Our helicopter customers keep asking for a cyclic servo for the 250 to 450 size models, three to a swashplate. I want our own: a sub-micro digital metal-gear servo, with a horn in the bag. We sell online and post these in padded bags. What comes back today is stripped gears and leads pulled out of the case, so please fix both. It has to survive a 1 m drop in its bag and a 20 N tug on the lead. Plan on 30,000 a year, at 12 dollars or less each, landed.

On 6 V it must stall at 0.255 N m, hold a third of that through a flight, and turn 60 degrees in 0.053 s under no load. At stall it may draw 10.2 W, which is what the receiver supply allows per servo. Commands are 1.0 to 2.0 ms pulses at up to 333 Hz, for 60 degrees either side of neutral. Keep it under 16 g with its horn, not counting the lead. People fly in dry weather, so it needn't be waterproof.

It drops into the usual frame opening, 23.4 x 12.4 mm, and rests on the frame by its ends. There is 19 mm below the mounting face and 18 mm above it, horn screw included. Four M2 screws hold it, 27.4 mm apart along the body and 7.2 mm across. Some frames use one screw at each end instead, 28 mm apart. The shaft needs the standard 25-tooth, 4 mm micro spline with an M2 screw, so other horns fit. Our links go into 1 mm holes, on lever arms from 6 to 12 mm. The plug is the three-way ZH type at 1.5 mm pitch.

# The design

**What the horn does to the inside**

The torque sets the loads. I put the innermost link hole at 5 mm, 1 mm short of the range asked for, so the worst push rod force is 0.255 N m / 5 mm = 51 N. The rod pulls sideways at the top of the horn, well above any bearing, so the output shaft needs a long support as well as a strong gear.

The speed sets the motor. Sixty degrees in 0.053 s is 189 rpm at the output. A brushless motor would last longer, but it needs three-phase drive electronics, and 12 dollars landed points to a brushed one. I take a 10 x 12 mm coreless can: 34,000 rpm free, 2.7 mN m and 1.7 A at stall on 6 V. That is 10.2 W, exactly the allowance.

The ratio follows. At 156:1 the motor turns 29,400 rpm at the required speed, 86% of its free speed, which leaves about 0.37 mN m for the drag of the greased train. At stall it offers 2.7 x 156 = 420 mN m before losses. I need 61% of that, or about 88% from each of four stages. Three stages would need about 5.4:1 each. Even with a 10-tooth pinion in module 0.2, that is a 54-tooth wheel with a pitch circle of 10.8 mm, and there is only 10.2 mm between 0.9 mm walls. So it has four stages: 10:42, 12:45, 12:45 and 11:29.

**Fitting a motor and four stages into 23 x 12 mm**

The motor could lie down along the body. With its shaft it would take 14 of the 21.2 mm inside, leaving 7.2 mm for a potentiometer that needs 7.9 mm with its tags. It would also need a crown gear. I stand it upright at the end away from the lead, with the gears above it and the potentiometer beside it under the output.

The gears share few axes. Gears 1 and 3 run on one middle pin. Gear 2 runs on a rear pin above the motor, and the output is 6 mm beyond the middle pin. The case splits into four layers: a bottom cap with the board, a middle case round the motor, a deck under the gears, and a cover with the mounting tabs.

The middle case is aluminium. At a third of stall current the winding makes (1.7 / 3)² x 3.5 ohm = 1.1 W, and nylon would keep that heat round the motor. Milling it from solid would waste money at 30,000 a year. A constant section does the job, so I extrude it in 6063, saw it to 9.5 mm and bore the seat to 10.1 mm. The other three layers are PA6-GF30 mouldings with 0.9 mm walls and 0.6 degrees of draft. They carry the tabs, seats and screw pilots that would cost machining in metal.

**Teeth and pins**

With the losses spread evenly, the three compound gears carry 10, 33 and 110 mN m at stall. The last pinion, with a 1.65 mm pitch radius, pushes with 66 N over 2.05 mm of face. In module 0.3 with a form factor of 0.3, that is 66 / (2.05 x 0.3 x 0.3) = 360 MPa. The pinion before it sees about 380 MPa. Brass would not last there, and stripped gears are what comes back, so these gears are case-hardened 16MnCr5. Each is moulded from steel powder with wheel and pinion in one piece, so there is no joint to slip. The motor pinion carries only 2.7 N and can be brass, cut from drawn pinion wire.

The middle pin takes about 65 N at its upper end, 1.7 mm from the middle of its support. On 1.19 mm diameter that is about 670 MPa, so both pins are hardened shafts. The middle one sits in brass bushes at both ends, which spread the load into the nylon.

**Holding the output**

The spline measures 3.98 mm over its teeth, so a ball bearing with a 4 mm bore passes over it. I press a 4 x 7 x 2 mm bearing into the cover. A second one directly under it would have centres 2 mm apart and carry 51 x 6.4 / 2 = 163 N. Instead the output gear has a long stem that runs in a brass bush under the deck, 10.35 mm below the bearing. The rod then puts 32 N on the bush, and a bush costs less than a bearing. The stem is 2.5 mm thick where it passes wheel 3, with 0.13 mm to spare.

A pull on the horn goes through the bearing into the cover. A push meets a land on the deck after 0.1 mm. A lug under the output wheel meets two blocks on the deck at 90 degrees either side, well outside the commanded 60.

The stem ends in a D that turns a hollow-shaft potentiometer screwed under the deck. The rotor floats in its housing by more than the shaft can move, so it carries no bearing load.

**Board, lead and horn**

The board lies flat under the motor, clamped between cap and middle case. A polyester disc insulates it from the can. A microcontroller times the pulses and drives a four-MOSFET bridge rated at 5 A. If the bridge stays fully on while the potentiometer stands still, the servo is stalled, and the microcontroller throttles the motor to a third of its stall current, 0.57 A, until the potentiometer moves towards the commanded angle. Movement the other way doesn't lift the throttle, since the load can push the horn back as soon as the torque drops. The firmware for this isn't in the model yet.

The lead passes through a rubber relief bonded to it over 5.3 mm. A flange behind the end wall takes the tug. The bond area is about 38 mm², so 20 N gives 0.5 MPa of shear.

The horn is moulded in PA6 with five 1 mm holes in each arm, from 5 to 13.4 mm. Its screw has a locking patch, so that it does not work loose in the post.

**Putting it together**

The motor, with its pinion on, and the lead are soldered to the board in the open. That group slides into the middle case from below, with slow glue in the motor seat, followed by the relief and the cap.

The gearbox is built upside down in the cover: bush and pins, output gear with bearing, then gears 3, 2 and 1, the deck and the potentiometer. Its three 20 mm wires are soldered with the gearbox held above the case, then fold into the bay. Four 1.2 x 20 mm screws from below clamp everything, with 4 mm of thread in the cover. The glue sets only after that, so the deck's 3.02 mm hole round the motor's 3 mm nose fixes the first gear centres.

For a repair, the same screws release the gearbox. With the deck drawn off, the three compound gears lift out; the output gear has to be pressed out with its bearing. The motor is bonded and soldered, so it is not a service part.

**Against the brief**

- Frame: met once it is in place; getting it past the lead relief is to be tested. The body is 23 x 12.1 mm over the side label, for an opening of 23.4 x 12.4 mm. The tab holes take M2 screws 27.2 to 27.6 mm apart, and keyholes take the 28 mm pair.
- Height: met, with 16.8 of 19 mm below the mounting face and 15.5 of 18 mm above it to the top of the horn screw.
- Mass: 13.4 g with horn by my budget, against 16 g, so met; to be confirmed on the scales.
- Stall torque and speed: to be tested. They hold if each stage gives 88% and drag stays under 0.37 mN m, with the full 6 V at the motor; any drop in the lead and bridge eats into both, and the run-up from rest counts too. Free speed alone takes 0.046 s, so drag and run-up share 7 ms; the run-up has to be worked out from the rotor's inertia.
- A third of stall torque through a flight: to be tested for temperature.
- Power at stall: 10.2 W by the motor's rating, with nothing left over for the board's own 10 mA, so to be tested with the resistance of lead and bridge in the circuit.
- Lever arms: missed at the ends of the range. Holes at 7.1, 9.2 and 11.3 mm lie within it, but none at 6 or 12 mm; the horn needs them at 6, 8, 10 and 12 mm.
- Spline, horn screw and plug: met, with 25 teeth on 3.98 mm, an M2 thread and three ways at 1.5 mm, though until the throttle acts, the 1.7 A of a stall is above the 1 A that the ZH type is rated for.
- Travel of 60 degrees either side: met, with the stops at 90.
- Pulses at 333 Hz: to be tested with the firmware.
- Stripped gears: not shown to be cured. The 380 MPa is for stall alone, and a blow on the horn can load the teeth harder, so that load has to be worked out, then tested.
- Bag drop and lead tug: to be tested.
- Price: not costed; quotes for 30,000 a year have to be set against the 12 dollars before release. The brushed motor, the single ball bearing, the extruded case and the moulded gears serve it.

Weak spots:

- Free play at the horn is about 1 degree. The last mesh alone gives 0.02 / 4.35 mm, or 0.26 degrees, and play in the small bores adds to it.
- Full stall in the innermost hole can put about 130 N on the ball bearing, and a 6 mm arm about 120 N. Both are above the static rating of an MR74, about 110 N, so it must give way to a bearing with a higher one, and I want that tested for dents in the races.
- Only the firmware limits a stall, and 10.2 W heats 13 g by more than 1 K a second. The throttle to a third of the current also keeps the plug under its 1 A. How soon it acts has to be tested before any servo goes on sale, since a servo throttled in flight has only a third of its torque left.
- Without power the servo holds no load.
- The relief stands 3.1 mm out from the end, so the servo goes into the frame tilted, lead end first. With a frame plate more than about 1 mm thick, the rubber has to give.

design.py (build123d, millimetres) builds the pieces and their assembly, and ends with product, the parts list, where each made piece names the folder of its shop programs. Its other words: bodies: what moves as one, the first standing still; joins: how the copies of a body hold; joints: a tree, each at 0 in the pose drawn; stops: copies that meet at the end of a range; couples: gears, screws, belts and cables; cables: drawn only; order: each copy with the way it comes from, and how far; show: about six seconds of the product at work; part_of: the larger machine; in_place: wound, tied or threaded where it sits; yearly: how many are made in a year; spec: the ratings, loads, sizes and flows of such a product; drives: what moves each axis; tools: tool points with their payload. Part 1 of 2:

FILE: design.py
"""Sub-micro digital metal-gear servo: four-layer case, four spur stages, potentiometer feedback."""
import math

from build123d import *


# ---- Case: bottom cap, middle case, gear deck, gear cover
BODY_L, BODY_W, CORNER_R = 23, 12, 1
CAP_H, CASE_H, DECK_H = 3, 9.5, 4.3
Z_CASE = CAP_H
Z_DECK = Z_CASE + CASE_H
Z_COVER = Z_DECK + DECK_H
WALL, FLOOR = 0.9, 0.8
DRAFT = 0.6  # of the moulded walls
FIT = 0.05  # play a side at lips and lugs
UNIT_PLAY = 0.03  # a side, inside the bought units
LEAD_IN = 0.2
EDGE_R, BLEND_R = 0.2, 0.2
ROOT_R = 0.25  # where a wall meets its floor
SCREW_INSET = 1.3
SCREW_X, SCREW_Y = BODY_L / 2 - SCREW_INSET, BODY_W / 2 - SCREW_INSET
SCREW_D, SCREW_L, SCREW_PITCH, SCREW_THREAD_L = 1.2, 20, 0.4, 6
SCREW_HEAD_D, SCREW_HEAD_H, SCREW_HEAD_R = 2.3, 0.8, 0.35
CROSS_L, CROSS_W, CROSS_DEPTH = 1.3, 0.3, 0.5
SCREW_HOLE_D, SCREW_GUIDE_D = 1.4, 1.3  # through cap and case; through the deck, which leads the screw into its pilot
SCREW_PILOT_D, SCREW_PILOT_DEPTH = 1.0, 4.6
POST, POST_R, ROOM_R = 2.75, 1.2, 0.4  # corner post round each screw
CLAMP_L = 4  # the two posts at the lead end reach over and under the board's corners
HEAD_RELIEF = 2.6
LUG_X, LUG_L, LUG_T, LUG_H = 3.2, 2.4, 0.8, 0.7  # lugs that enter the middle case

# ---- Gear train: 42/10 x 45/12 x 45/12 x 29/11 = 156 to 1, 20 degree involute
# Module, teeth, shift, thinning. Backlash is 0.04 in the two fast meshes and 0.02 in the two slow ones, on centres held to 0.02.
FINE, COARSE = 0.2, 0.3
PRESSURE_ANGLE, TOOTH_DEPTH = 20, 2.3  # degrees, modules
MOTOR_PINION, WHEEL_1 = (FINE, 10, 0.4, 0.01), (FINE, 42, -0.4, 0.03)
PINION_1, WHEEL_2 = (FINE, 12, 0.4, 0.01), (FINE, 45, -0.4, 0.03)
PINION_2, WHEEL_3 = (FINE, 12, 0.4, 0.01), (FINE, 45, -0.4, 0.01)
PINION_3, OUTPUT_WHEEL = (COARSE, 11, 0.35, 0.01), (COARSE, 29, -0.35, 0.01)


def centres(pinion, wheel):
    return pinion[0] * (pinion[1] + wheel[1]) / 2


def ratio(pinion, wheel):
    return -wheel[1] / pinion[1]


def tip_d(gear):
    module, teeth, shift, _ = gear
    return module * (teeth + 2 + 2 * shift)


OUTPUT_X = 5.8
MIDDLE_X = OUTPUT_X - centres(PINION_3, OUTPUT_WHEEL)
REAR_X = MIDDLE_X - centres(PINION_2, WHEEL_3)
MOTOR_X = MIDDLE_X - centres(MOTOR_PINION, WHEEL_1)
PIN_SEAT_D, PIN_PLAY = 1.2, 0.01  # the deck's seats for the f6 pins
FAST_BORE, SLOW_BORE = 1.22, 1.21  # of gears 1 and 2, and of gear 3; sized before hardening, with room for the quench
PIN_D, MIDDLE_PIN_L, REAR_PIN_L = PIN_SEAT_D - PIN_PLAY, 9, 6  # pressed into the cover, sliding into the deck
REAR_PIN_ROOM = 0.2  # under the rear pin, so that it never bears on the thin floor of its seat
PIN_GRIP = 0.01  # interference in the cover's bush and in its rear boss
PIN_BUSH_D, PIN_BUSH_L, PIN_LEAD_IN = 3, 1.1, 0.15  # brass bushes at both ends of the middle pin
BUSH_GRIP = 0.04  # interference of each bush in its moulded seat
FACE_GAP, END_PLAY, GEAR_GAP = 0.05, 0.1, 0.15  # greased faces, float of each stack, room round the wheels
MOTOR_PINION_L = 1.3
WHEEL_1_T, GEAR_1_L = 0.6, 3.1
WHEEL_2_T, GEAR_2_L = 0.6, 2.3  # the wheel clears wheel 3 at both ends of their float
WHEEL_3_T, GEAR_3_L = 1.2, 3.55
GEAR_CHAMFER = 0.1

# ---- Motor, 10 mm coreless can, standing on a film on the board
FILM_T = 0.1
MOTOR_D, MOTOR_L, MOTOR_EDGE_R, Z_MOTOR = 10, 12, 0.3, Z_CASE + FILM_T
MOTOR_NOSE_D, MOTOR_NOSE_H, NOSE_PLAY = 3, 0.6, 0.02  # its pilot in the deck
MOTOR_SHAFT_D, MOTOR_SHAFT_L, ROTOR_L = 1, 2, 10.5
KNURL_ROOT_D, KNURL_D, KNURL_RIBS = 1.01, 1.08, 8  # straight knurl that cuts into the drilled pinion
TERMINALS = [(-2.9, 0.4), (2.9, 0.7)]  # y and diameter: the thick one is plus, and enters only its own hole
TERMINAL_L, TERMINAL_PLAY = 1.5, 0.2
WELL_D, WELL_DEPTH = 1.8, 0.3  # room for solder round each terminal, in the motor's plastic end cap

# ---- Gear deck
Z_FLOOR = Z_MOTOR + MOTOR_L + END_PLAY
REAR_BOSS_D, MIDDLE_BOSS_D, REAR_SEAT = 2.6, 4.6, 1
Z_HOOD_ROOM, Z_HOOD = 17.25, 18.55
THRUST_D, THRUST_H = 2.2, 0.1  # land under the second gear
HOOD_D = 4.7  # bridges the motor pinion and steadies the rear pin
PEDESTAL_D, LAND_D, LAND_H = 5, 4.4, 0.2  # U-shaped land that takes a push on the horn, clear of the stem
STOP_BLOCK_L, STOP_BLOCK_SPAN = 2.6, 9.8  # the two blocks that the stop lug meets
BRACE_L, BRACE_W, Z_BRACE = 5, 1.2, 19  # ribs that tie them to the corner posts, under the lug's way
LIP_H, LIP_BREAK = 0.7, 4.6
WEB_W, WEB_H = 4, 0.8  # under the middle pin's bush
BUSH_BOSS_D, BRIDGE_W = 5.8, 2.6  # boss of the output bush, and the bar that ties it to both walls

Z_MIDDLE_BOSS = Z_FLOOR + PIN_BUSH_L
Z_GEAR_1 = Z_MIDDLE_BOSS + 2 * FACE_GAP
Z_GEAR_2 = Z_HOOD + FACE_GAP
Z_GEAR_3 = Z_GEAR_1 + GEAR_1_L + FACE_GAP
Z_COVER_BUSH = Z_GEAR_3 + GEAR_3_L + END_PLAY
Z_MIDDLE_PIN, Z_REAR_PIN = Z_COVER_BUSH + PIN_BUSH_L - MIDDLE_PIN_L, Z_HOOD - REAR_SEAT + REAR_PIN_ROOM
Z_MOTOR_PINION = Z_MOTOR + MOTOR_L + MOTOR_SHAFT_L - MOTOR_PINION_L

# ---- Output gear, between a ball bearing (MR74, 4 x 7 x 2) in the cover and a brass bush under the deck
Z_OUTPUT, OUTPUT_WHEEL_T = 21, 2.05
BEARING_BORE, BEARING_OD, BEARING_W, Z_BEARING = 4, 7, 2, Z_COVER_BUSH
BEARING_INNER_D, BEARING_OUTER_D, CAGE_W = 4.8, 6.2, 1.6  # lands of the two rings
BEARING_GRIP = 0.02  # interference of the outer ring in its moulded seat
JOURNAL_D = BEARING_BORE + 0.005  # k5
BUSH_BORE, BUSH_D, BUSH_L = 2, 4, Z_FLOOR - Z_DECK
STEM_D, STEM_END_D, STEM_L = 2.5, 2.3, 5.5  # it passes the middle gears
LOWER_JOURNAL_D = BUSH_BORE - 0.02
DRIVE_D, DRIVE_FLAT, DRIVE_L = 1.5, 0.45, 2.1  # the stem's D end, which turns the potentiometer
STOP_W, STOP_H, STOP_INNER_R = 1.2, 1.6, 2.7  # lug under the output wheel
SPLINE, SPLINE_ANGLE = (0.15, 25, -0.25, 0.01), 30  # 25-tooth 4 mm micro servo spline
HORN_SPLINE = (0.15, 25, -0.22, 0.03)  # a push fit, 0.015 tight across each tooth and clear at tip and root
Z_TIP, SPLINE_L, SPLINE_CHAMFER = 29.6, 3.2, 0.3
NECK_D, NECK_L = 3.2, 0.6
TAP_D, TAP_PITCH, TAP_MOUTH_D = 2, 0.4, 2.2
TAP_DRILL, TAP_DEPTH, TAP_DRILL_DEPTH = 1.6, 4.4, 5.2
TRAVEL = 90  # either side of neutral, to the stops
OUTPUT_TURN = -1.5  # from neutral

# ---- Gear cover, heights from its lower edge
SHOULDER_REAR, SHOULDER_CREST, SHOULDER_FRONT = 5.6, 7.1, 5.8
CREST_X, CREST_SLOPE = 6, 0.04
PANEL_W, PANEL_R = 9.7, 0.7
PANEL_REAR, PANEL_H, PANEL_FRONT = 6.5, 8.1, 6.9
PANEL_BREAK_X, PANEL_BLEND_R = -6.7, 6
BOSS_D, BOSS_H, SHAFT_HOLE_D = 8.6, 9.2, 4.4
LABEL_X, LABEL_L, LABEL_W, LABEL_R = -3.1, 5.1, 8.5, 0.5
LABEL_MARGIN, LABEL_DEPTH = 0.2, 0.1
TAB_SPAN, TAB_W, TAB_T, TAB_R, TAB_SEAM, TAB_DRAFT = 31.6, 11.8, 2.8, 1.9, 1, 3
TAB_STEP, SEAM_STEP = 0.1, 0.05  # where the halves of a mould meet, on the tabs and on the horn
MOUNT_X, MOUNT_Y = 13.7, 3.6  # M2 frame screws, 27.2 to 27.6 apart; the keyholes take 28
MOUNT_L, MOUNT_W, MOUNT_R = 2.2, 2.6, 0.8
RIM_W, RIM_H, RIM_DRAFT, RIM_EDGE_R = 0.55, 0.15, 20, 0.12
KEYHOLE_X, KEYHOLE_D, KEYHOLE_SLOT = 14, 2.5, 1.8

# ---- Middle case
CASE_WALL, CASE_R = 1, 0.5
SEAT_D = MOTOR_D + 0.1  # bonded motor seat
BAY_X, THROAT_W = -0.9, 7.8
SIDE_LABEL_X, SIDE_LABEL_Z, SIDE_LABEL = 0.5, 9.2, 6

# ---- Horn and its screw
HORN_REACH, HORN_TIP_D, HORN_T = 15.4, 4.1, 1.8
HUB_D, HUB_H, HORN_EDGE_R, HORN_DRAFT = 6, 3.5, 0.3, 2
HORN_WEB, HORN_LEAD_IN = 1, 0.5
LINK_D, LINK_FIRST, LINK_PITCH, LINK_HOLES = 1, 5, 2.1, 5  # holes for the push rods
HORN_TEETH_ROUND = 6  # spline teeth from the stop lug to the arm
WASHER_D, WASHER_BORE, WASHER_T = 4.5, 2.2, 0.3  # ISO 7092 M2
BUTTON_D, BUTTON_H, BUTTON_RIM, BUTTON_TOP_D, BUTTON_R, BUTTON_KEY = 3.9, 1.4, 0.4, 2.1, 1.6, 1.5
BUTTON_L, BUTTON_KEY_DEPTH = 4, 1

# ---- Potentiometer, board, lead
POT_D, POT_H, POT_LIP = 6.6, 2, 0.3  # hollow-shaft type
POT_EAR_Y, POT_EAR_W, POT_SCREW_L, POT_PILOT_DEPTH = 3.7, 2.4, 4.5, 3  # two screws hold it under the deck
POT_ROTOR_D, POT_GRIP = 3, 0.02  # its acetal rotor grips the stem's D without backlash
POT_SIDE_FLOAT, POT_END_FLOAT = 0.08, 0.15  # each way: more than the output gear's, so that it carries no load
Z_POT = Z_DECK - POT_H
POT_BLOCK_W, POT_TAG_L, POT_TAG_W, POT_TAG_T = 4.6, 1.3, 0.8, 0.25
BOARD_T, BOARD_W, BOARD_X0, BOARD_X1 = 0.8, 9.8, -10.3, 8.5
BOARD_NOTCH_X, BOARD_NOTCH_W, BOARD_GAP, BOARD_R = 6.9, 4.6, 0.2, 0.5
Z_BOARD = Z_CASE - BOARD_T
LEDGE, LEDGE_NIP = HEAD_RELIEF + FLOOR, 0.04  # the cap's four ledges clamp the board against the middle case
Z_LEDGE = Z_BOARD + LEDGE_NIP
LEAD_PAD_X, LEAD_PAD_PITCH, LEAD_HOLE_D = 5.7, 1.7, 0.7
POT_PAD_X, POT_PAD_PITCH, POT_HOLE_D = 2.8, 1.5, 0.5
FILM_D = 9.8  # covers the motor's whole end
WIRE_D, Z_LEAD = 1, 2.4
POT_WIRE_D, POT_LOOP_X = 0.6, 8.1
RELIEF_W, RELIEF_H, RELIEF_OUT, RELIEF_R, RELIEF_EDGE_R = 5.2, 2.4, 3.1, 0.4, 0.3
RELIEF_NECK_W, RELIEF_FLANGE, RELIEF_FLANGE_W, RELIEF_TONGUE_W = 4, 1.2, 5.8, 4.8
Z_FLANGE, Z_FLANGE_TOP = SCREW_HEAD_H + FLOOR, 4.5  # the flange stands behind the wall on all four sides of the notch
NOTCH_H = RELIEF_H - 0.3  # cap and case squeeze the relief onto the lead
PLUG_L, PLUG_W, PLUG_H, PLUG_PITCH = 5.4, 5, 2.6, 1.5  # JST ZH, three ways
PLUG_FLANGE_W, PLUG_FLANGE_L, PLUG_FLANGE_H = 6, 0.8, 3.2
KEY_L, KEY_W, KEY_H = 3.8, 0.6, 0.4  # ribs that key the plug
LATCH_X, LATCH_W, PLUG_PIN_HOLE_D = -4.2, 0.8, 0.7
CONTACT_W, CONTACT_H, CONTACT_L, CONTACT_T, CONTACT_SET = 1.1, 1.6, 4.6, 0.15, 0.2
PLUG_X = 68  # its wire end
FLAG_X, FLAG_W, FLAG_L, FLAG_R, FLAG_BAND = 75, 9, 22, 1.5, 4
LEAD_WAY = [(21, 1.8, 2), (30, 3.4, 19), (43, 9.4, 31), (55.8, 19.3, 45), (72, 26, 0), (86, 14, -90)]  # x, z and climb of the free lead

BOTTOM = (Align.CENTER, Align.CENTER, Align.MIN)
TOP = (Align.CENTER, Align.CENTER, Align.MAX)


# ---------------------------------------------------------------- sketches that several pieces share
def toothed(gear, angle=PRESSURE_ANGLE):
    """Involute outline with fully rounded roots and a tooth on +X."""
    module, teeth, shift, thinning = gear
    pitch_r, tip_r = module * teeth / 2, tip_d(gear) / 2
    root_r, base_r = tip_r - TOOTH_DEPTH * module, pitch_r * math.cos(math.radians(angle))
    thickness = module * (math.pi / 2 + 2 * shift * math.tan(math.radians(angle))) - thinning

    def roll(r):
        return math.acos(min(base_r / r, 1))

    def half_tooth(r):
        return thickness / (2 * pitch_r) + math.tan(roll(pitch_r)) - roll(pitch_r) - math.tan(roll(r)) + roll(r)

    def flank(r, side, tooth):
        a = 2 * math.pi * tooth / teeth + side * half_tooth(r)
        return r * math.cos(a), r * math.sin(a)

    # The flanks end where one arc, tangent to both, reaches the root circle
    foot_r = pitch_r
    for _ in range(12):
        half_gap = math.pi / teeth - half_tooth(foot_r)
        foot_r = (root_r + foot_r * math.sin(half_gap) * math.tan((math.pi / 2 - roll(foot_r) - half_gap) / 2)) / math.cos(half_gap)
    radii = [foot_r + (tip_r - foot_r) * k / 4 for k in range(5)]
    edges = []
    for tooth in range(teeth):
        rise = [flank(r, -1, tooth) for r in radii]
        fall = [flank(r, 1, tooth) for r in reversed(radii)]
        crest = Vector(tip_r, 0).rotate(Axis.Z, 360 * tooth / teeth)
        trough = Vector(root_r, 0).rotate(Axis.Z, 360 * (tooth + 0.5) / teeth)
        edges += [Edge.make_spline([Vector(p) for p in rise]), Edge.make_three_point_arc(rise[-1], crest, fall[0]),
                  Edge.make_spline([Vector(p) for p in fall]), Edge.make_three_point_arc(fall[-1], trough, flank(foot_r, -1, tooth + 1))]
    return Face(Wire(edges))


def drafted(plan, height, angle=DRAFT, mode=Mode.ADD):
    """Extrudes a level sketch up or down, its walls leaning in by the angle (out, if it is negative)."""
    way = Vector(0, 0, math.copysign(1, height))
    prisms = []
    for face in plan.faces():
        prism = Solid.extrude(face, way * abs(height))
        walls = [f for f in prism.faces() if abs(f.normal_at().Z) < 0.5]
        prisms.append(prism.draft(walls, Plane(face.center(), z_dir=way), angle))
    return add(prisms, mode=mode)


def pocket(plan, depth):
    """Cuts a drafted room up or down from a level sketch, rounded where its walls meet its floor."""
    with BuildPart(mode=Mode.PRIVATE) as hollow:
        drafted(plan, depth)
        fillet(hollow.edges().group_by(Axis.Z)[-1 if depth > 0 else 0], ROOT_R)
    add(hollow.part, mode=Mode.SUBTRACT)


def seat(x, z, d, depth, lead_in):
    """Cuts a round seat on the centre plane, up or down from its chamfered mouth at z."""
    with BuildPart(mode=Mode.PRIVATE) as hollow:
        with Locations(Plane((x, 0, z), z_dir=(0, 0, depth))):
            Cylinder(d / 2, abs(depth), align=BOTTOM)
            Cone(d / 2 + lead_in, d / 2, lead_in, align=BOTTOM)
    add(hollow.part, mode=Mode.SUBTRACT)


def disc(x, z, d):
    """A level circle on the centre plane."""
    with BuildSketch(Plane.XY.offset(z), mode=Mode.PRIVATE) as plan:
        with Locations((x, 0)):
            Circle(d / 2)
    return plan.sketch


def outline():
    with BuildSketch(mode=Mode.PRIVATE) as plan:
        RectangleRounded(BODY_L, BODY_W, CORNER_R)
    return plan.sketch


def room(wall=WALL, post=POST, radius=ROOM_R, front=None):
    """The inside of a case layer: the body less its walls and four corner posts; front is the length of those at the lead end."""
    with BuildSketch(mode=Mode.PRIVATE) as plan:
        Rectangle(BODY_L - 2 * wall, BODY_W - 2 * wall)
        for end, length in ((-1, post), (1, front or post)):
            with Locations((end * BODY_L / 2, -BODY_W / 2), (end * BODY_L / 2, BODY_W / 2)):
                RectangleRounded(2 * length, 2 * post, POST_R, mode=Mode.SUBTRACT)
        fillet([corner for axis in (Axis.X, Axis.Y) for side in (0, -1) for corner in plan.vertices().group_by(axis)[side]], radius)
    return plan.sketch


def screw_holes(d):
    with BuildSketch(mode=Mode.PRIVATE) as holes:
        with GridLocations(2 * SCREW_X, 2 * SCREW_Y, 2, 2):
            Circle(d / 2)
    return holes.sketch


def lugs():
    """A pair of lugs whose outer faces fit the middle case's bay."""
    with BuildSketch(mode=Mode.PRIVATE) as pair:
        with Locations((LUG_X, 0)):
            with GridLocations(0, BODY_W - 2 * (CASE_WALL + FIT) - LUG_T, 1, 2):
                Rectangle(LUG_L, LUG_T)
    return pair.sketch


def shoulder_profile(drop=0):
    """Side view of the cover's shoulders: a long rise to the output, then an arc down."""
    end = BODY_L / 2
    with BuildSketch(Plane.XZ, mode=Mode.PRIVATE) as side:
        with BuildLine():
            rise = TangentArc((CREST_X, SHOULDER_CREST - drop), (-end, SHOULDER_REAR - drop), tangent=(-1, -CREST_SLOPE))
            fall = TangentArc(rise @ 0, (end, SHOULDER_FRONT - drop), tangent=(1, CREST_SLOPE))
            Polyline(fall @ 1, (end, -1), (-end, -1), rise @ 1)
        make_face()
    return side.sketch


def panel_profile(drop=0):
    """Side view of the raised panel: a ramp, a flat, then an arc down."""
    end = BODY_L / 2
    with BuildSketch(Plane.XZ, mode=Mode.PRIVATE) as side:
        with BuildLine():
            FilletPolyline((-end, PANEL_REAR - drop), (PANEL_BREAK_X, PANEL_H - drop), (CREST_X, PANEL_H - drop), radius=PANEL_BLEND_R)
            fall = TangentArc((CREST_X, PANEL_H - drop), (end, PANEL_FRONT - drop), tangent=(1, 0))
            Polyline(fall @ 1, (end, -1), (-end, -1), (-end, PANEL_REAR - drop))
        make_face()
    return side.sketch


def tab_plan(inset=0):
    with BuildSketch(Plane.XY.offset(TAB_SEAM), mode=Mode.PRIVATE) as plan:
        RectangleRounded(TAB_SPAN - 2 * inset, TAB_W - 2 * inset, TAB_R - inset)
        with GridLocations(2 * KEYHOLE_X, 0, 2, 1):
            Circle(KEYHOLE_D / 2, mode=Mode.SUBTRACT)
        with GridLocations(TAB_SPAN, 0, 2, 1):
            Rectangle(TAB_SPAN - 2 * KEYHOLE_X, KEYHOLE_SLOT, mode=Mode.SUBTRACT)
    return plan.sketch


def roofed(length, width, radius, profile):
    """A drafted block of the cover, cut to a side profile, with its top edges rounded."""
    with BuildPart(mode=Mode.PRIVATE) as block:
        with BuildSketch(mode=Mode.PRIVATE) as plan:
            RectangleRounded(length, width, radius)
        drafted(plan.sketch, BOSS_H)
        extrude(profile, amount=BODY_W, both=True, mode=Mode.INTERSECT)
        fillet([edge for edge in block.faces().filter_by(lambda face: face.normal_at().Z > 0.5).edges()
                if abs(edge.center().Y) > 1 or abs(edge.center().X) > BODY_L / 2 - 1], EDGE_R)
    return block.part


def tabs():
    """Both mounting tabs, drafted up and down from their seam, with rounded edges and a blend where they leave the end walls."""
    with BuildPart(mode=Mode.PRIVATE) as pair:
        drafted(tab_plan(TAB_STEP), TAB_T - TAB_SEAM)
        fillet(pair.edges().group_by(Axis.Z)[-1], EDGE_R)
        drafted(tab_plan(), -TAB_SEAM, TAB_DRAFT)
        with BuildPart() as blend:
            drafted(outline(), TAB_T + WALL)
            with Locations((0, 0, TAB_T)):
                Box(TAB_SPAN, TAB_SPAN, WALL, align=TOP)
            fillet(blend.faces().filter_by(Plane.XY).sort_by(Axis.Z)[-2].inner_wires()[0].edges(), BLEND_R)
            with BuildSketch(Plane.XY.offset(TAB_SEAM)):
                Rectangle(BODY_L + 4 * BLEND_R, TAB_W - 2 * (TAB_STEP + EDGE_R + FIT))
            extrude(amount=TAB_T, mode=Mode.INTERSECT)
    return pair.part


def gear_room():
    """The hollow of the cover, under its shoulders and its panel."""
    with BuildPart(mode=Mode.PRIVATE) as hollow:
        drafted(room(), BOSS_H)
        with BuildPart(mode=Mode.INTERSECT):
            extrude(shoulder_profile(WALL), amount=BODY_W, both=True)
            with BuildPart():
                with BuildSketch(mode=Mode.PRIVATE) as plan:
                    Rectangle(BODY_L + 2, PANEL_W - 2 * WALL)
                drafted(plan.sketch, BOSS_H)
                extrude(panel_profile(WALL), amount=BODY_W, both=True, mode=Mode.INTERSECT)
    return hollow.part


# ---------------------------------------------------------------- case
def make_gear_cover():
    bearing_z = Z_BEARING - Z_COVER
    with BuildPart() as cover:
        # Raised panel, with the bearing boss blended into it
        add(roofed(BODY_L, PANEL_W, PANEL_R, panel_profile()))
        drafted(disc(OUTPUT_X, bearing_z, BOSS_D), BOSS_H - bearing_z)
        fillet(cover.faces().filter_by(GeomType.CONE).sort_by(Axis.Z)[-1].edges().filter_by(lambda edge: edge.length > BOSS_D / 4), BLEND_R)
        # Shoulders, blended into the panel's sides
        add(roofed(BODY_L, BODY_W, CORNER_R, shoulder_profile()))
        fillet(cover.edges(Select.NEW).sort_by(SortBy.LENGTH)[-2:], BLEND_R)
        # Mounting tabs, with rimmed holes
        add(tabs())
        with BuildSketch(Plane.XY.offset(TAB_T), mode=Mode.PRIVATE) as plan:
            with GridLocations(2 * MOUNT_X, 2 * MOUNT_Y, 2, 2):
                RectangleRounded(MOUNT_L + 2 * RIM_W, MOUNT_W + 2 * RIM_W, MOUNT_R + RIM_W)
        drafted(plan.sketch, RIM_H, RIM_DRAFT)
        with BuildSketch(mode=Mode.PRIVATE) as plan:
            with GridLocations(2 * MOUNT_X, 2 * MOUNT_Y, 2, 2):
                RectangleRounded(MOUNT_L, MOUNT_W, MOUNT_R)
        drafted(plan.sketch, TAB_T + RIM_H, -DRAFT, mode=Mode.SUBTRACT)
        fillet(cover.faces().filter_by(lambda face: math.isclose(face.center().Z, TAB_T + RIM_H)).edges(), RIM_EDGE_R)
        # Label recess
        with BuildSketch(Plane.XY.offset(PANEL_H - LABEL_DEPTH)):
            with Locations((LABEL_X, 0)):
                RectangleRounded(LABEL_L + 2 * LABEL_MARGIN, LABEL_W + 2 * LABEL_MARGIN, LABEL_R)
        extrude(amount=LABEL_DEPTH, mode=Mode.SUBTRACT)
        # Gear room, opened out round wheel 2, with the bearing seat and the two pin bosses hanging from its roof
        add(gear_room(), mode=Mode.SUBTRACT)
        drafted(disc(REAR_X, 0, tip_d(WHEEL_2) + 2 * GEAR_GAP), Z_GEAR_3 - Z_COVER, mode=Mode.SUBTRACT)
        roof = PANEL_H - WALL / 2
        rear_z = Z_GEAR_2 + GEAR_2_L + END_PLAY - Z_COVER
        for x, d, z in ((OUTPUT_X, BOSS_D - EDGE_R, bearing_z), (MIDDLE_X, MIDDLE_BOSS_D, bearing_z), (REAR_X, REAR_BOSS_D, rear_z)):
            drafted(disc(x, z, d), roof - z, -DRAFT)
        with Locations((OUTPUT_X, 0, bearing_z)):
            Cylinder(tip_d(OUTPUT_WHEEL) / 2 + GEAR_GAP, WALL, align=TOP, mode=Mode.SUBTRACT)
            Cylinder(BEARING_OUTER_D / 2, BEARING_W + GEAR_GAP, align=BOTTOM, mode=Mode.SUBTRACT)
            Cylinder(SHAFT_HOLE_D / 2, BOSS_H, align=BOTTOM, mode=Mode.SUBTRACT)
        seat(OUTPUT_X, bearing_z, BEARING_OD - BEARING_GRIP, BEARING_W, LEAD_IN)
        seat(MIDDLE_X, bearing_z, PIN_BUSH_D - BUSH_GRIP, PIN_BUSH_L, GEAR_CHAMFER)
        seat(REAR_X, rear_z, PIN_D - PIN_GRIP, Z_REAR_PIN + REAR_PIN_L - Z_COVER - rear_z, PIN_LEAD_IN)
        # Pilot holes for the case screws
        extrude(screw_holes(SCREW_PILOT_D), amount=SCREW_PILOT_DEPTH, mode=Mode.SUBTRACT)
    return cover.part


def deck_tray():
    """The shallow tray on top of the deck, opened out round wheel 1."""
    with BuildSketch(mode=Mode.PRIVATE) as plan:
        add(room(WALL + FIT + LUG_T, POST + FIT + LUG_T))
        with Locations((MIDDLE_X, 0)):
            Rectangle(LIP_BREAK, BODY_W - 2 * WALL)
    return plan.sketch


def make_gear_deck():
    under = Z_FLOOR - Z_DECK
    floor = under + FLOOR
    pedestal = Z_OUTPUT - END_PLAY - Z_DECK
    hood = Z_HOOD - Z_DECK
    stem_way = STEM_D + 2 * GEAR_GAP
    with BuildPart() as deck:
        drafted(outline(), DECK_H)
        # Lip that enters the cover, round the gear tray
        drafted(Pos(0, 0, DECK_H) * room(WALL + FIT, POST + FIT), LIP_H, TAB_DRAFT)
        extrude(Pos(0, 0, floor) * deck_tray(), amount=DECK_H, mode=Mode.SUBTRACT)
        # Hood over the motor pinion, cut back for wheel 1
        with BuildPart():
            drafted(disc(MOTOR_X, floor, HOOD_D), hood - THRUST_H - floor)
            with Locations((REAR_X, 0, hood)):
                Cylinder(THRUST_D / 2, THRUST_H, align=TOP)
            drafted(disc(MIDDLE_X, floor, tip_d(WHEEL_1) + 2 * GEAR_GAP), pedestal, -DRAFT, mode=Mode.SUBTRACT)
        # Thrust pedestal and stop blocks under the output wheel, cut back for wheel 3 and the stem
        with BuildPart():
            with BuildSketch(Plane.XY.offset(floor), mode=Mode.PRIVATE) as plan:
                with Locations((OUTPUT_X, 0)):
                    Circle(PEDESTAL_D / 2)
                with Locations((OUTPUT_X - STOP_W / 2, 0)):
                    Rectangle(STOP_BLOCK_L, STOP_BLOCK_SPAN, align=(Align.MAX, Align.CENTER))
                fillet(plan.vertices().group_by(Axis.X)[0], ROOT_R)
            drafted(plan.sketch, pedestal - LAND_H - floor)
            with BuildSketch(Plane.XY.offset(floor), mode=Mode.PRIVATE) as plan:
                with Locations((OUTPUT_X, 0)):
                    with GridLocations(0, STOP_BLOCK_SPAN - BRACE_W, 1, 2):
                        Rectangle(BRACE_L, BRACE_W)
            drafted(plan.sketch, Z_BRACE - Z_DECK - floor)
            with Locations((OUTPUT_X, 0, pedestal)):
                Cylinder(LAND_D / 2, LAND_H, align=TOP)
            drafted(disc(MIDDLE_X, floor, tip_d(WHEEL_3) + 2 * GEAR_GAP), pedestal, -DRAFT, mode=Mode.SUBTRACT)
            with BuildSketch(Plane.XY.offset(floor), mode=Mode.PRIVATE) as plan:
                with Locations((OUTPUT_X - PEDESTAL_D / 2, 0)):
                    SlotCenterToCenter(PEDESTAL_D, stem_way + 2 * FIT)
            drafted(plan.sketch, pedestal, -DRAFT, mode=Mode.SUBTRACT)
        with Locations((MIDDLE_X, 0, floor)):
            Cylinder(MIDDLE_BOSS_D / 2, Z_MIDDLE_BOSS - Z_DECK - floor, align=BOTTOM)
        # Underside: room for the motor, the output bush's boss with its bridge, a web under the middle pin, lugs for the middle case
        pocket(room(), under)
        with BuildSketch():
            with Locations((OUTPUT_X, 0)):
                Circle(BUSH_BOSS_D / 2)
                Rectangle(BRIDGE_W, BODY_W - WALL)
                Rectangle(BODY_L / 2 - OUTPUT_X - WALL / 2, FLOOR, align=(Align.MIN, Align.CENTER))
            with Locations((LUG_X - LUG_L / 2, 0)):
                with GridLocations(0, BODY_W - 2 * (CASE_WALL + FIT + LUG_T) + CASE_WALL, 1, 2):
                    Rectangle(OUTPUT_X - LUG_X + LUG_L / 2, CASE_WALL, align=(Align.MIN, Align.CENTER))
        extrude(amount=under)
        with BuildSketch(Plane.XY.offset(under)):
            with Locations((MOTOR_X, 0)):
                Rectangle(OUTPUT_X - MOTOR_X, WEB_W, align=(Align.MIN, Align.CENTER))
                Circle(SEAT_D / 2, mode=Mode.SUBTRACT)
        extrude(amount=-WEB_H)
        drafted(lugs(), -LUG_H, TAB_DRAFT)
        # Bores: motor nose and pinion, output bush and stem, the two pins' seats
        seat(MOTOR_X, under, MOTOR_NOSE_D + NOSE_PLAY, Z_HOOD_ROOM - Z_FLOOR, PIN_LEAD_IN)
        seat(OUTPUT_X, 0, BUSH_D - BUSH_GRIP, BUSH_L, LEAD_IN)
        with Locations((OUTPUT_X, 0, under)):
            Cylinder(stem_way / 2, FLOOR, align=BOTTOM, mode=Mode.SUBTRACT)
        seat(MIDDLE_X, Z_MIDDLE_BOSS - Z_DECK, PIN_BUSH_D - BUSH_GRIP, -PIN_BUSH_L, GEAR_CHAMFER)
        seat(REAR_X, hood, PIN_SEAT_D, -REAR_SEAT, PIN_LEAD_IN)
        # Pilot holes for the potentiometer's screws, guide holes for the case screws
        with Locations((OUTPUT_X, -POT_EAR_Y), (OUTPUT_X, POT_EAR_Y)):
            Cylinder(SCREW_PILOT_D / 2, POT_PILOT_DEPTH, align=BOTTOM, mode=Mode.SUBTRACT)
            Cone(SCREW_PILOT_D / 2 + PIN_LEAD_IN, SCREW_PILOT_D / 2, PIN_LEAD_IN, align=BOTTOM, mode=Mode.SUBTRACT)
        drafted(screw_holes(SCREW_GUIDE_D), DECK_H, -DRAFT / 2, mode=Mode.SUBTRACT)
    return deck.part


def case_void(seat_d=SEAT_D):
    """The one hollow of the extrusion: motor seat, throat and electronics bay."""
    with BuildSketch(mode=Mode.PRIVATE) as void:
        add(room(CASE_WALL, POST, CASE_R, CLAMP_L))
        with Locations((BAY_X, 0)):
            Rectangle(BODY_L, BODY_W, align=(Align.MAX, Align.CENTER), mode=Mode.SUBTRACT)
        with Locations((MOTOR_X, 0)):
            Circle(seat_d / 2)
            Rectangle(BAY_X - MOTOR_X, THROAT_W, align=(Align.MIN, Align.CENTER))
        fillet(void.vertices().filter_by(lambda corner: math.isclose(corner.X, BAY_X)), CASE_R)
    return void.sketch


def make_middle_case():
    with BuildPart() as case:
        extrude(outline(), amount=CASE_H)
        extrude(case_void(), amount=CASE_H, mode=Mode.SUBTRACT)
        extrude(screw_holes(SCREW_HOLE_D), amount=CASE_H, mode=Mode.SUBTRACT)
        # Lead-in of the motor seat
        with Locations((MOTOR_X, 0, 0)):
            Cone(SEAT_D / 2 + LEAD_IN, SEAT_D / 2, LEAD_IN, align=BOTTOM, mode=Mode.SUBTRACT)
        # Notch for the lead relief
        with Locations((BODY_L / 2, 0, 0)):
            Box(3 * CASE_WALL, RELIEF_NECK_W, Z_LEAD + NOTCH_H / 2 - Z_CASE, align=BOTTOM, mode=Mode.SUBTRACT)
    return case.part


def make_bottom_cap():
    with BuildPart() as cap:
        drafted(Pos(0, 0, CAP_H) * outline(), -CAP_H)
        fillet(cap.edges().group_by(Axis.Z)[0], EDGE_R)
        # Room for the board and the parts below it, over four ledges that clamp it and roof the screw heads
        extrude(Pos(0, 0, Z_LEDGE) * room(), amount=CAP_H - Z_LEDGE, mode=Mode.SUBTRACT)
        pocket(Pos(0, 0, Z_LEDGE) * room(WALL, LEDGE, front=CLAMP_L), FLOOR - Z_LEDGE)
        # Lugs that enter the middle case and key the board
        with BuildSketch(Plane.XY.offset(FLOOR)):
            with Locations((LUG_X, 0)):
                Rectangle(LUG_L, BODY_W - WALL)
                Rectangle(LUG_L, BODY_W - 2 * (CASE_WALL + FIT + LUG_T), mode=Mode.SUBTRACT)
        extrude(amount=CAP_H - FLOOR)
        drafted(Pos(0, 0, CAP_H) * lugs(), LUG_H, TAB_DRAFT)
        # Corner reliefs for the screw heads
        with BuildSketch():
            with GridLocations(BODY_L, BODY_W, 2, 2):
                RectangleRounded(2 * HEAD_RELIEF, 2 * HEAD_RELIEF, HEAD_RELIEF / 2)
        extrude(amount=SCREW_HEAD_H, mode=Mode.SUBTRACT)
        extrude(screw_holes(SCREW_HOLE_D), amount=CAP_H, mode=Mode.SUBTRACT)
        # Notch for the lead relief, and room for its flange
        with Locations((BODY_L / 2, 0, Z_LEAD - NOTCH_H / 2)):
            Box(3 * WALL, RELIEF_NECK_W, CAP_H, align=BOTTOM, mode=Mode.SUBTRACT)
        with Locations((BODY_L / 2 - CASE_WALL + FIT, 0, Z_FLANGE)):
            Box(RELIEF_FLANGE + 2 * FIT, RELIEF_FLANGE_W + 2 * FIT, CAP_H, align=(Align.MAX, Align.CENTER, Align.MIN), mode=Mode.SUBTRACT)
    return cap.part


def make_lead_relief():
    """Sleeve that is bonded to the lead with cyanoacrylate over its whole length, so that a tug ends at its flange; x = 0 is the case's end face."""
    inner = -CASE_WALL - RELIEF_FLANGE
    with BuildPart() as relief:
        with BuildSketch(Plane.YZ):
            RectangleRounded(RELIEF_W, RELIEF_H, RELIEF_R)
        extrude(amount=RELIEF_OUT)
        fillet(relief.edges().group_by(Axis.X)[-1], RELIEF_EDGE_R)
        with BuildSketch(Plane.YZ):
            Rectangle(RELIEF_NECK_W, RELIEF_H)
        extrude(amount=-CASE_WALL)
        with BuildSketch(Plane.YZ.offset(inner)):
            with Locations((0, Z_FLANGE_TOP - Z_LEAD)):
                RectangleRounded(RELIEF_FLANGE_W, Z_FLANGE_TOP - Z_FLANGE, RELIEF_EDGE_R, align=(Align.CENTER, Align.MAX))
                RectangleRounded(RELIEF_TONGUE_W, Z_FLANGE_TOP - FLOOR - FIT, RELIEF_EDGE_R, align=(Align.CENTER, Align.MAX))
        extrude(amount=RELIEF_FLANGE)
        with BuildSketch(Plane.YZ.offset(inner)):
            SlotOverall(3 * WIRE_D, WIRE_D)
        extrude(amount=RELIEF_OUT - inner, mode=Mode.SUBTRACT)
    return relief.part


def film(length, width, radius):
    with BuildPart() as sheet:
        with BuildSketch():
            RectangleRounded(length, width, radius)
        extrude(amount=FILM_T)
    return sheet.part


def make_top_label():
    return film(LABEL_L, LABEL_W, LABEL_R)


def make_side_label():
    return film(SIDE_LABEL, SIDE_LABEL, LABEL_R)


def terminal_holes():
    """Places about the motor's axis and diameters, in board and film."""
    return [((0, y), d + TERMINAL_PLAY) for y, d in TERMINALS]


def make_insulating_film():
    """Disc between the motor and the board; it covers all copper under the can, and the rings of the two pads."""
    with BuildPart() as sheet:
        Cylinder(FILM_D / 2, FILM_T, align=BOTTOM)
        for place, d in terminal_holes():
            with Locations(place):
                Hole(d / 2)
    return sheet.part


# ---------------------------------------------------------------- gears
def make_motor_pinion():
    with BuildPart() as pinion:
        extrude(toothed(MOTOR_PINION), amount=MOTOR_PINION_L)
        with Locations(Plane.XY.reverse()):
            CounterSinkHole(MOTOR_SHAFT_D / 2, MOTOR_SHAFT_D / 2 + GEAR_CHAMFER, counter_sink_angle=90)
    return pinion.part


def compound_gear(wheel, thickness, pinion, length, bore, pinion_turn=0, stock=0):
    """A wheel with the next stage's pinion standing on it; its blank has stock in the bore and on the wheel's face."""
    with BuildPart() as gear:
        extrude(Pos(0, 0, -stock) * toothed(wheel), amount=thickness + stock)
        extrude(Location((0, 0, thickness), pinion_turn) * toothed(pinion), amount=length - thickness)
        with Locations((0, 0, length)):
            CounterSinkHole((bore - stock) / 2, bore / 2 + GEAR_CHAMFER, counter_sink_angle=90)
    return gear.part


def make_first_gear(stock=0):
    return compound_gear(WHEEL_1, WHEEL_1_T, PINION_1, GEAR_1_L, FAST_BORE, 180 / PINION_1[1], stock)


def make_second_gear(stock=0):
    return compound_gear(WHEEL_2, WHEEL_2_T, PINION_2, GEAR_2_L, FAST_BORE, stock=stock)


def make_third_gear(stock=0):
    return compound_gear(WHEEL_3, WHEEL_3_T, PINION_3, GEAR_3_L, SLOW_BORE, stock=stock)


def bush(outer, bore, length):
    """z = 0 is the end with the lead-in, where the shaft enters; the bush lies below it."""
    with BuildPart() as part:
        Cylinder(outer / 2, length, align=TOP)
        chamfer(part.edges().filter_by(GeomType.CIRCLE), GEAR_CHAMFER)
        CounterSinkHole(bore / 2, bore / 2 + PIN_LEAD_IN, counter_sink_angle=90)
    return part.part


def make_output_bush():
    return bush(BUSH_D, BUSH_BORE, BUSH_L)


def make_deck_bush():
    return bush(PIN_BUSH_D, PIN_SEAT_D, PIN_BUSH_L)


def make_cover_bush():
    return bush(PIN_BUSH_D, PIN_D - PIN_GRIP, PIN_BUSH_L)


def d_shape(tight=0):
    """The flatted end of the output gear's stem, or a hole that is so much tighter."""
    with BuildSketch(mode=Mode.PRIVATE) as section:
        Circle((DRIVE_D - tight) / 2)
        with Locations((DRIVE_FLAT - tight / 2, 0)):
            Rectangle(DRIVE_D, DRIVE_D, align=(Align.MIN, Align.CENTER), mode=Mode.SUBTRACT)
    return section.sketch


def output_blank(stock=0):
    """Stem, wheel, journal and spline as they leave the furnace, with grinding stock on both journals; z = 0 is the wheel's underside."""
    shoulder, tip, journal_end = Z_BEARING - Z_OUTPUT, Z_TIP - Z_OUTPUT, Z_DECK - Z_OUTPUT
    spline_z, spline_r = tip - SPLINE_L, tip_d(SPLINE) / 2
    journal_r, lower_r = JOURNAL_D / 2 + stock, LOWER_JOURNAL_D / 2 + stock
    with BuildPart() as blank:
        # D end, with its lead-in
        extrude(Pos(0, 0, journal_end) * d_shape(), amount=-DRIVE_L)
        chamfer(blank.edges().group_by(Axis.Z)[0], LEAD_IN)
        with BuildSketch(Plane.XZ):
            Polygon((0, journal_end), (LOWER_JOURNAL_D / 2 - PIN_LEAD_IN, journal_end), (lower_r, journal_end + PIN_LEAD_IN + stock), (lower_r, -STEM_L),
                    (STEM_END_D / 2, -STEM_L), (STEM_D / 2, -LEAD_IN), (STEM_D / 2 + LEAD_IN, 0), (BEARING_INNER_D / 2, 0),
                    (BEARING_INNER_D / 2, shoulder), (journal_r, shoulder), (journal_r, spline_z),
                    (spline_r, spline_z), (spline_r, tip - SPLINE_CHAMFER), (spline_r - SPLINE_CHAMFER, tip), (0, tip), align=None)
        revolve(axis=Axis.Z)
        extrude(toothed(OUTPUT_WHEEL), amount=OUTPUT_WHEEL_T)
        with BuildSketch(Plane.XY.offset(spline_z)):
            Circle(JOURNAL_D)
            add(toothed(SPLINE, SPLINE_ANGLE), mode=Mode.SUBTRACT)
        extrude(amount=SPLINE_L, mode=Mode.SUBTRACT)
        # Stop lug, under two filled tooth gaps that never come into mesh
        wheel_r, pitch = tip_d(OUTPUT_WHEEL) / 2, 360 / OUTPUT_WHEEL[1]
        with BuildSketch():
            Circle(wheel_r)
            Polygon(*[Vector(r, 0).rotate(Axis.Z, side * pitch) for r, side in ((STOP_INNER_R, -1), (2 * wheel_r, -1), (2 * wheel_r, 1), (STOP_INNER_R, 1))],
                    align=None, mode=Mode.INTERSECT)
        extrude(amount=OUTPUT_WHEEL_T)
        with BuildSketch():
            Circle(wheel_r)
            with Locations((STOP_INNER_R, 0)):
                Rectangle(wheel_r, STOP_W, align=(Align.MIN, Align.CENTER), mode=Mode.INTERSECT)
        extrude(amount=-STOP_H)
    return blank.part


def make_output_gear():
    tip = Z_TIP - Z_OUTPUT
    with BuildPart() as gear:
        add(output_blank())
        # Neck under the spline
        with BuildSketch(Plane.XY.offset(tip - SPLINE_L)):
            Circle(JOURNAL_D)
            Circle(NECK_D / 2, mode=Mode.SUBTRACT)
        extrude(amount=-NECK_L, mode=Mode.SUBTRACT)
        # Tapped hole for the horn screw
        with Locations((0, 0, tip)):
            Hole(TAP_DRILL / 2, TAP_DRILL_DEPTH)
            CounterSinkHole(TAP_D / 2, TAP_MOUTH_D / 2, TAP_DEPTH, counter_sink_angle=90)
    return gear.part


def horn_plan():
    with BuildSketch(mode=Mode.PRIVATE) as plan:
        tip_x = HORN_REACH - HORN_TIP_D / 2
        lean = math.asin((HUB_D - HORN_TIP_D) / 2 / tip_x)
        across = Vector(math.sin(lean), math.cos(lean))
        root, tip = across * HUB_D / 2, Vector(tip_x, 0) + across * HORN_TIP_D / 2
        with BuildLine():
            ThreePointArc((-root.X, root.Y), (0, HUB_D / 2), root)
            Line(root, tip)
            ThreePointArc(tip, (HORN_REACH, 0), (tip.X, -tip.Y))
            Line((tip.X, -tip.Y), (root.X, -root.Y))
            ThreePointArc((root.X, -root.Y), (0, -HUB_D / 2), -root)
            Line(-root, -tip)
            ThreePointArc(-tip, (-HORN_REACH, 0), (-tip.X, tip.Y))
            Line((-tip.X, tip.Y), (-root.X, root.Y))
        make_face()
    return plan.sketch


def make_horn():
    """z = 0 is the underside of the arms."""
    socket_top = HORN_T - HORN_WEB
    with BuildPart() as horn:
        drafted(horn_plan(), HORN_T, HORN_DRAFT)
        fillet(horn.edges().group_by(Axis.Z)[-1], HORN_EDGE_R)
        drafted(disc(0, 0, HUB_D - 2 * SEAM_STEP), HORN_T - HUB_H, HORN_DRAFT)
        # Splined socket with its lead-in, and the screw's hole
        mouth_r = tip_d(HORN_SPLINE) / 2 + GEAR_CHAMFER
        extrude(Pos(0, 0, socket_top) * toothed(HORN_SPLINE, SPLINE_ANGLE), amount=-HUB_H, mode=Mode.SUBTRACT)
        with Locations((0, 0, HORN_T - HUB_H)):
            Cone(mouth_r, mouth_r - HORN_LEAD_IN, HORN_LEAD_IN, align=BOTTOM, mode=Mode.SUBTRACT)
        Hole(WASHER_BORE / 2)
        # Link holes
        with Locations([(side * (LINK_FIRST + k * LINK_PITCH), 0) for side in (-1, 1) for k in range(LINK_HOLES)]):
            Hole(LINK_D / 2)
    return horn.part


# ---------------------------------------------------------------- board
def board_holes():
    """Plated holes by connector: place and diameter of each."""
    return {"lead": [((LEAD_PAD_X, k * LEAD_PAD_PITCH), LEAD_HOLE_D) for k in (-1, 0, 1)],
            "potentiometer": [((POT_PAD_X, k * POT_PAD_PITCH), POT_HOLE_D) for k in (-1, 0, 1)],
            "motor": [((MOTOR_X + x, y), d) for (x, y), d in terminal_holes()]}


def board_plan():
    with BuildSketch(mode=Mode.PRIVATE) as plan:
        with Locations(((BOARD_X0 + BOARD_X1) / 2, 0)):
            Rectangle(BOARD_X1 - BOARD_X0, BOARD_W)
        with Locations((-BODY_L / 2, BODY_W / 2), (-BODY_L / 2, -BODY_W / 2)):
            RectangleRounded(2 * (POST + BOARD_GAP), 2 * (POST + BOARD_GAP), BOARD_R, mode=Mode.SUBTRACT)
        with Locations((BOARD_NOTCH_X, 0)):
            RectangleRounded(BODY_W, BOARD_NOTCH_W, BOARD_R, align=(Align.MIN, Align.CENTER), mode=Mode.SUBTRACT)
        with Locations((LUG_X, BODY_W / 2), (LUG_X, -BODY_W / 2)):
            RectangleRounded(LUG_L + 2 * BOARD_GAP, 2 * (CASE_WALL + LUG_T + BOARD_GAP), BOARD_R, mode=Mode.SUBTRACT)
    return plan.sketch


def make_control_board():
    with BuildPart() as board:
        extrude(board_plan(), amount=BOARD_T)
        for holes in board_holes().values():
            for place, d in holes:
                with Locations(place):
                    Hole(d / 2)
    return board.part


# ---------------------------------------------------------------- bought parts
def make_motor_can():
    with BuildPart() as can:
        Cylinder(MOTOR_D / 2, MOTOR_L, align=BOTTOM)
        fillet(can.edges().filter_by(GeomType.CIRCLE), MOTOR_EDGE_R)
        with Locations((0, 0, MOTOR_L)):
            Cylinder(MOTOR_NOSE_D / 2, MOTOR_NOSE_H, align=BOTTOM)
        for y, d in TERMINALS:
            with Locations((0, y, WELL_DEPTH)):
                Cylinder(WELL_D / 2, WELL_DEPTH, align=TOP, mode=Mode.SUBTRACT)
                Cylinder(d / 2, WELL_DEPTH + TERMINAL_L, align=TOP)
        with Locations((0, 0, MOTOR_L + MOTOR_NOSE_H)):
            Hole(MOTOR_SHAFT_D / 2 + UNIT_PLAY, MOTOR_NOSE_H + ROTOR_L + FACE_GAP)
    return can.part

def make_motor_shaft():
    with BuildPart() as shaft:
        with Locations((0, 0, MOTOR_L + MOTOR_SHAFT_L)):
            Cylinder(MOTOR_SHAFT_D / 2, ROTOR_L + MOTOR_SHAFT_L, align=TOP)
            Cylinder(KNURL_ROOT_D / 2, MOTOR_PINION_L, align=TOP)
        chamfer(shaft.edges().group_by(Axis.Z)[-1], GEAR_CHAMFER)
        rib = KNURL_D - KNURL_ROOT_D
        with BuildSketch(Plane.XY.offset(MOTOR_L + MOTOR_SHAFT_L - LEAD_IN)):
            with PolarLocations(KNURL_D / 2 - rib, KNURL_RIBS):
                RegularPolygon(rib, 4)
        extrude(amount=2 * LEAD_IN - MOTOR_PINION_L)
    return shaft.part


def make_potentiometer_body():
    with BuildPart() as body:
        with BuildSketch():
            Circle(POT_D / 2)
            Rectangle(POT_D / 2, POT_BLOCK_W, align=(Align.MAX, Align.CENTER))
            SlotCenterToCenter(2 * POT_EAR_Y, POT_EAR_W, rotation=90)
        extrude(amount=POT_H)
        Hole(BUSH_BORE / 2 + GEAR_GAP)
        with Locations((0, 0, POT_LIP)):
            Cylinder(POT_ROTOR_D / 2 + POT_SIDE_FLOAT, POT_H - 2 * POT_LIP, align=BOTTOM, mode=Mode.SUBTRACT)
        with GridLocations(0, 2 * POT_EAR_Y, 1, 2):
            Hole(SCREW_GUIDE_D / 2)
        with Locations((-POT_D / 2, 0)):
            with GridLocations(0, POT_PAD_PITCH, 1, 3):
                Box(POT_TAG_L, POT_TAG_W, POT_TAG_T, align=(Align.MAX, Align.CENTER, Align.MIN))
    return body.part


def make_potentiometer_rotor():
    inset = POT_LIP + POT_END_FLOAT
    with BuildPart() as rotor:
        with BuildSketch(Plane.XY.offset(inset)):
            Circle(POT_ROTOR_D / 2)
            add(d_shape(POT_GRIP), mode=Mode.SUBTRACT)
        extrude(amount=POT_H - 2 * inset)
    return rotor.part


def ring(outer, bore, height, edge=0):
    with BuildPart() as part:
        Cylinder(outer / 2, height, align=BOTTOM)
        Hole(bore / 2)
        if edge:
            chamfer(part.edges().filter_by(GeomType.CIRCLE), edge)
    return part.part


def make_bearing_inner_ring():
    return ring(BEARING_INNER_D, BEARING_BORE, BEARING_W, GEAR_CHAMFER)


def make_bearing_outer_ring():
    with BuildPart() as outer:
        add(ring(BEARING_OD, BEARING_OUTER_D, BEARING_W, GEAR_CHAMFER))
        with Locations((0, 0, (BEARING_W - CAGE_W) / 2)):
            add(ring(BEARING_OUTER_D, BEARING_INNER_D + 2 * UNIT_PLAY, CAGE_W))
    return outer.part


def pin(d, length):
    with BuildPart() as part:
        Cylinder(d / 2, length, align=BOTTOM)
        chamfer(part.edges().filter_by(GeomType.CIRCLE), GEAR_CHAMFER)
    return part.part


def make_middle_pin():
    return pin(PIN_D, MIDDLE_PIN_L)


def make_rear_pin():
    return pin(PIN_D, REAR_PIN_L)


def pan_screw(length):
    with BuildPart() as screw:
        Cylinder(SCREW_HEAD_D / 2, SCREW_HEAD_H, align=BOTTOM)
        fillet(screw.edges().group_by(Axis.Z)[-1], SCREW_HEAD_R)
        with BuildSketch(Plane.XY.offset(SCREW_HEAD_H)):
            Rectangle(CROSS_L, CROSS_W)
            Rectangle(CROSS_W, CROSS_L)
        extrude(amount=-CROSS_DEPTH, mode=Mode.SUBTRACT)
        Cylinder(SCREW_D / 2, length, align=TOP)
        chamfer(screw.edges().group_by(Axis.Z)[0], LEAD_IN)
    return screw.part


def make_case_screw():
    return pan_screw(SCREW_L)


def make_potentiometer_screw():
    return pan_screw(POT_SCREW_L)


def make_horn_screw():
    with BuildPart() as screw:
        with BuildSketch(Plane.XZ):
            with BuildLine():
                core = Polyline((BUTTON_TOP_D / 2, BUTTON_H), (0, BUTTON_H), (0, -BUTTON_L), (TAP_D / 2 - LEAD_IN, -BUTTON_L), (TAP_D / 2, LEAD_IN - BUTTON_L),
                                (TAP_D / 2, 0), (BUTTON_D / 2, 0), (BUTTON_D / 2, BUTTON_RIM))
                RadiusArc(core @ 1, core @ 0, -BUTTON_R)
            make_face()
        revolve(axis=Axis.Z)
        with BuildSketch(Plane.XY.offset(BUTTON_H)):
            RegularPolygon(BUTTON_KEY / 2, 6, major_radius=False)
        extrude(amount=-BUTTON_KEY_DEPTH, mode=Mode.SUBTRACT)
    return screw.part


def make_horn_washer():
    return ring(WASHER_D, WASHER_BORE, WASHER_T)


def make_plug_housing():
    """x = 0 is the wire end; it lies on z = 0."""
    with BuildPart() as plug:
        Box(PLUG_L, PLUG_W, PLUG_H, align=(Align.MAX, Align.CENTER, Align.MIN))
        chamfer(plug.edges().group_by(Axis.X)[0], LEAD_IN)
        Box(PLUG_FLANGE_L, PLUG_FLANGE_W, PLUG_FLANGE_H, align=(Align.MAX, Align.CENTER, Align.MIN))
        with Locations((0, 0, PLUG_H)):
            with GridLocations(0, PLUG_W - KEY_W, 1, 2):
                Box(KEY_L, KEY_W, KEY_H, align=(Align.MAX, Align.CENTER, Align.MIN))
        with BuildSketch(Plane.YZ):
            with Locations((0, PLUG_H / 2)):
                with GridLocations(PLUG_PITCH, 0, 3, 1):
                    Rectangle(CONTACT_W, CONTACT_H)
        extrude(amount=-CONTACT_L - CONTACT_SET, mode=Mode.SUBTRACT)
        with BuildSketch(Plane.YZ):
            with Locations((0, PLUG_H / 2)):
                with GridLocations(PLUG_PITCH, 0, 3, 1):
                    Circle(PLUG_PIN_HOLE_D / 2)
        extrude(amount=-PLUG_L, mode=Mode.SUBTRACT)
        with Locations((LATCH_X, 0, PLUG_H)):  # latch windows
            with GridLocations(0, PLUG_PITCH, 1, 3):
                Box(LATCH_W, LATCH_W, PLUG_H / 2, align=TOP, mode=Mode.SUBTRACT)
    return plug.part


def make_plug_contact():
    with BuildPart() as contact:
        Box(CONTACT_L, CONTACT_W, CONTACT_H, align=(Align.MAX, Align.CENTER, Align.CENTER))
        Box(CONTACT_L, CONTACT_W - 2 * CONTACT_T, CONTACT_H - 2 * CONTACT_T, align=(Align.MAX, Align.CENTER, Align.CENTER), mode=Mode.SUBTRACT)
    return contact.part


def make_flag_label():
    """Wrapped round the lead and stuck back to back."""
    lead_w, lead_t = 3 * WIRE_D + 2 * FIT, WIRE_D + 2 * FIT
    with BuildPart() as flag:
        with BuildSketch(Plane.YZ):
            SlotOverall(lead_w + 2 * FILM_T, lead_t + 2 * FILM_T)
            Rectangle(FLAG_BAND, 2 * FILM_T, align=(Align.MAX, Align.CENTER))
            SlotOverall(lead_w, lead_t, mode=Mode.SUBTRACT)
        extrude(amount=FLAG_BAND / 2, both=True)
        with BuildSketch():
            with Locations((0, -FLAG_BAND)):
                RectangleRounded(FLAG_W, FLAG_L, FLAG_R, align=(Align.CENTER, Align.MAX))
        extrude(amount=FILM_T, both=True)
    return flag.part


# ---------------------------------------------------------------- pose
TURN_3 = OUTPUT_TURN * ratio(PINION_3, OUTPUT_WHEEL)
TURN_2 = TURN_3 * ratio(PINION_2, WHEEL_3)
TURN_1 = TURN_2 * ratio(PINION_1, WHEEL_2)
TURN_MOTOR = TURN_1 * ratio(MOTOR_PINION, WHEEL_1) + 180 / MOTOR_PINION[1]
HORN_TURN = OUTPUT_TURN + HORN_TEETH_ROUND * 360 / SPLINE[1]
Z_HORN_TOP = Z_TIP + HORN_WEB
LINK_LAST = LINK_FIRST + (LINK_HOLES - 1) * LINK_PITCH


def on_axis(x, z, turn=0):
    return Location((x, 0, z), (0, 0, turn))


if __name__ == "__main__":
    case_screw, potentiometer_screw, plug_contact = make_case_screw(), make_potentiometer_screw(), make_plug_contact()
    assembly = Compound(children=[
        Location((0, 0, Z_CASE)) * make_middle_case(),  # Middle case-1
        Location((0, 0, 0)) * make_bottom_cap(),  # Bottom cap-1
        Location((0, 0, Z_DECK)) * make_gear_deck(),  # Gear deck-1
        Location((0, 0, Z_COVER)) * make_gear_cover(),  # Gear cover-1
        *[Location((i * SCREW_X, j * SCREW_Y, SCREW_HEAD_H), (180, 0, 0)) * case_screw for i in (-1, 1) for j in (-1, 1)],  # Case screw
        on_axis(MOTOR_X, Z_MOTOR) * make_motor_can(),  # Motor-1
        on_axis(MOTOR_X, Z_MOTOR) * make_motor_shaft(),  # Motor shaft-1
        on_axis(MOTOR_X, Z_MOTOR_PINION, TURN_MOTOR) * make_motor_pinion(),  # Motor pinion-1
        on_axis(MIDDLE_X, Z_MIDDLE_BOSS) * make_deck_bush(),  # Deck bush-1
        Location((MIDDLE_X, 0, Z_COVER_BUSH), (180, 0, 0)) * make_cover_bush(),  # Cover bush-1
        on_axis(MIDDLE_X, Z_MIDDLE_PIN) * make_middle_pin(),  # Middle pin-1
        on_axis(REAR_X, Z_REAR_PIN) * make_rear_pin(),  # Rear pin-1
        on_axis(MIDDLE_X, Z_GEAR_1, TURN_1) * make_first_gear(),  # First gear-1
        on_axis(REAR_X, Z_GEAR_2, TURN_2) * make_second_gear(),  # Second gear-1
        on_axis(MIDDLE_X, Z_GEAR_3, TURN_3) * make_third_gear(),  # Third gear-1
        on_axis(OUTPUT_X, Z_OUTPUT, OUTPUT_TURN) * make_output_gear(),  # Output gear-1
        on_axis(OUTPUT_X, Z_FLOOR) * make_output_bush(),  # Output bush-1
        on_axis(OUTPUT_X, Z_BEARING) * make_bearing_inner_ring(),  # Bearing inner ring-1
        on_axis(OUTPUT_X, Z_BEARING) * make_bearing_outer_ring(),  # Bearing outer ring-1
        on_axis(OUTPUT_X, Z_POT) * make_potentiometer_body(),  # Potentiometer-1
        on_axis(OUTPUT_X, Z_POT, OUTPUT_TURN) * make_potentiometer_rotor(),  # Potentiometer rotor-1
        *[Location((OUTPUT_X, j * POT_EAR_Y, Z_POT), (180, 0, 0)) * potentiometer_screw for j in (-1, 1)],  # Potentiometer screw
        Location((0, 0, Z_BOARD)) * make_control_board(),  # Control board-1
        Location((MOTOR_X, 0, Z_CASE)) * make_insulating_film(),  # Insulating film-1
        Location((BODY_L / 2, 0, Z_LEAD)) * make_lead_relief(),  # Lead relief-1
        on_axis(OUTPUT_X, Z_HORN_TOP - HORN_T, HORN_TURN) * make_horn(),  # Horn-1
        on_axis(OUTPUT_X, Z_HORN_TOP) * make_horn_washer(),  # Horn washer-1
        on_axis(OUTPUT_X, Z_HORN_TOP + WASHER_T) * make_horn_screw(),  # Horn screw-1
        Location((LABEL_X, 0, Z_COVER + PANEL_H - LABEL_DEPTH)) * make_top_label(),  # Top label-1
        Location((SIDE_LABEL_X, -BODY_W / 2, SIDE_LABEL_Z), (90, 0, 0)) * make_side_label(),  # Side label-1
        Location((PLUG_X, 0, 0)) * make_plug_housing(),  # Plug housing-1
        *[Location((PLUG_X - CONTACT_SET, k * PLUG_PITCH, PLUG_H / 2)) * plug_contact for k in (-1, 0, 1)],  # Plug contact
        Location((FLAG_X, 0, PLUG_H / 2)) * make_flag_label(),  # Flag label-1
    ])
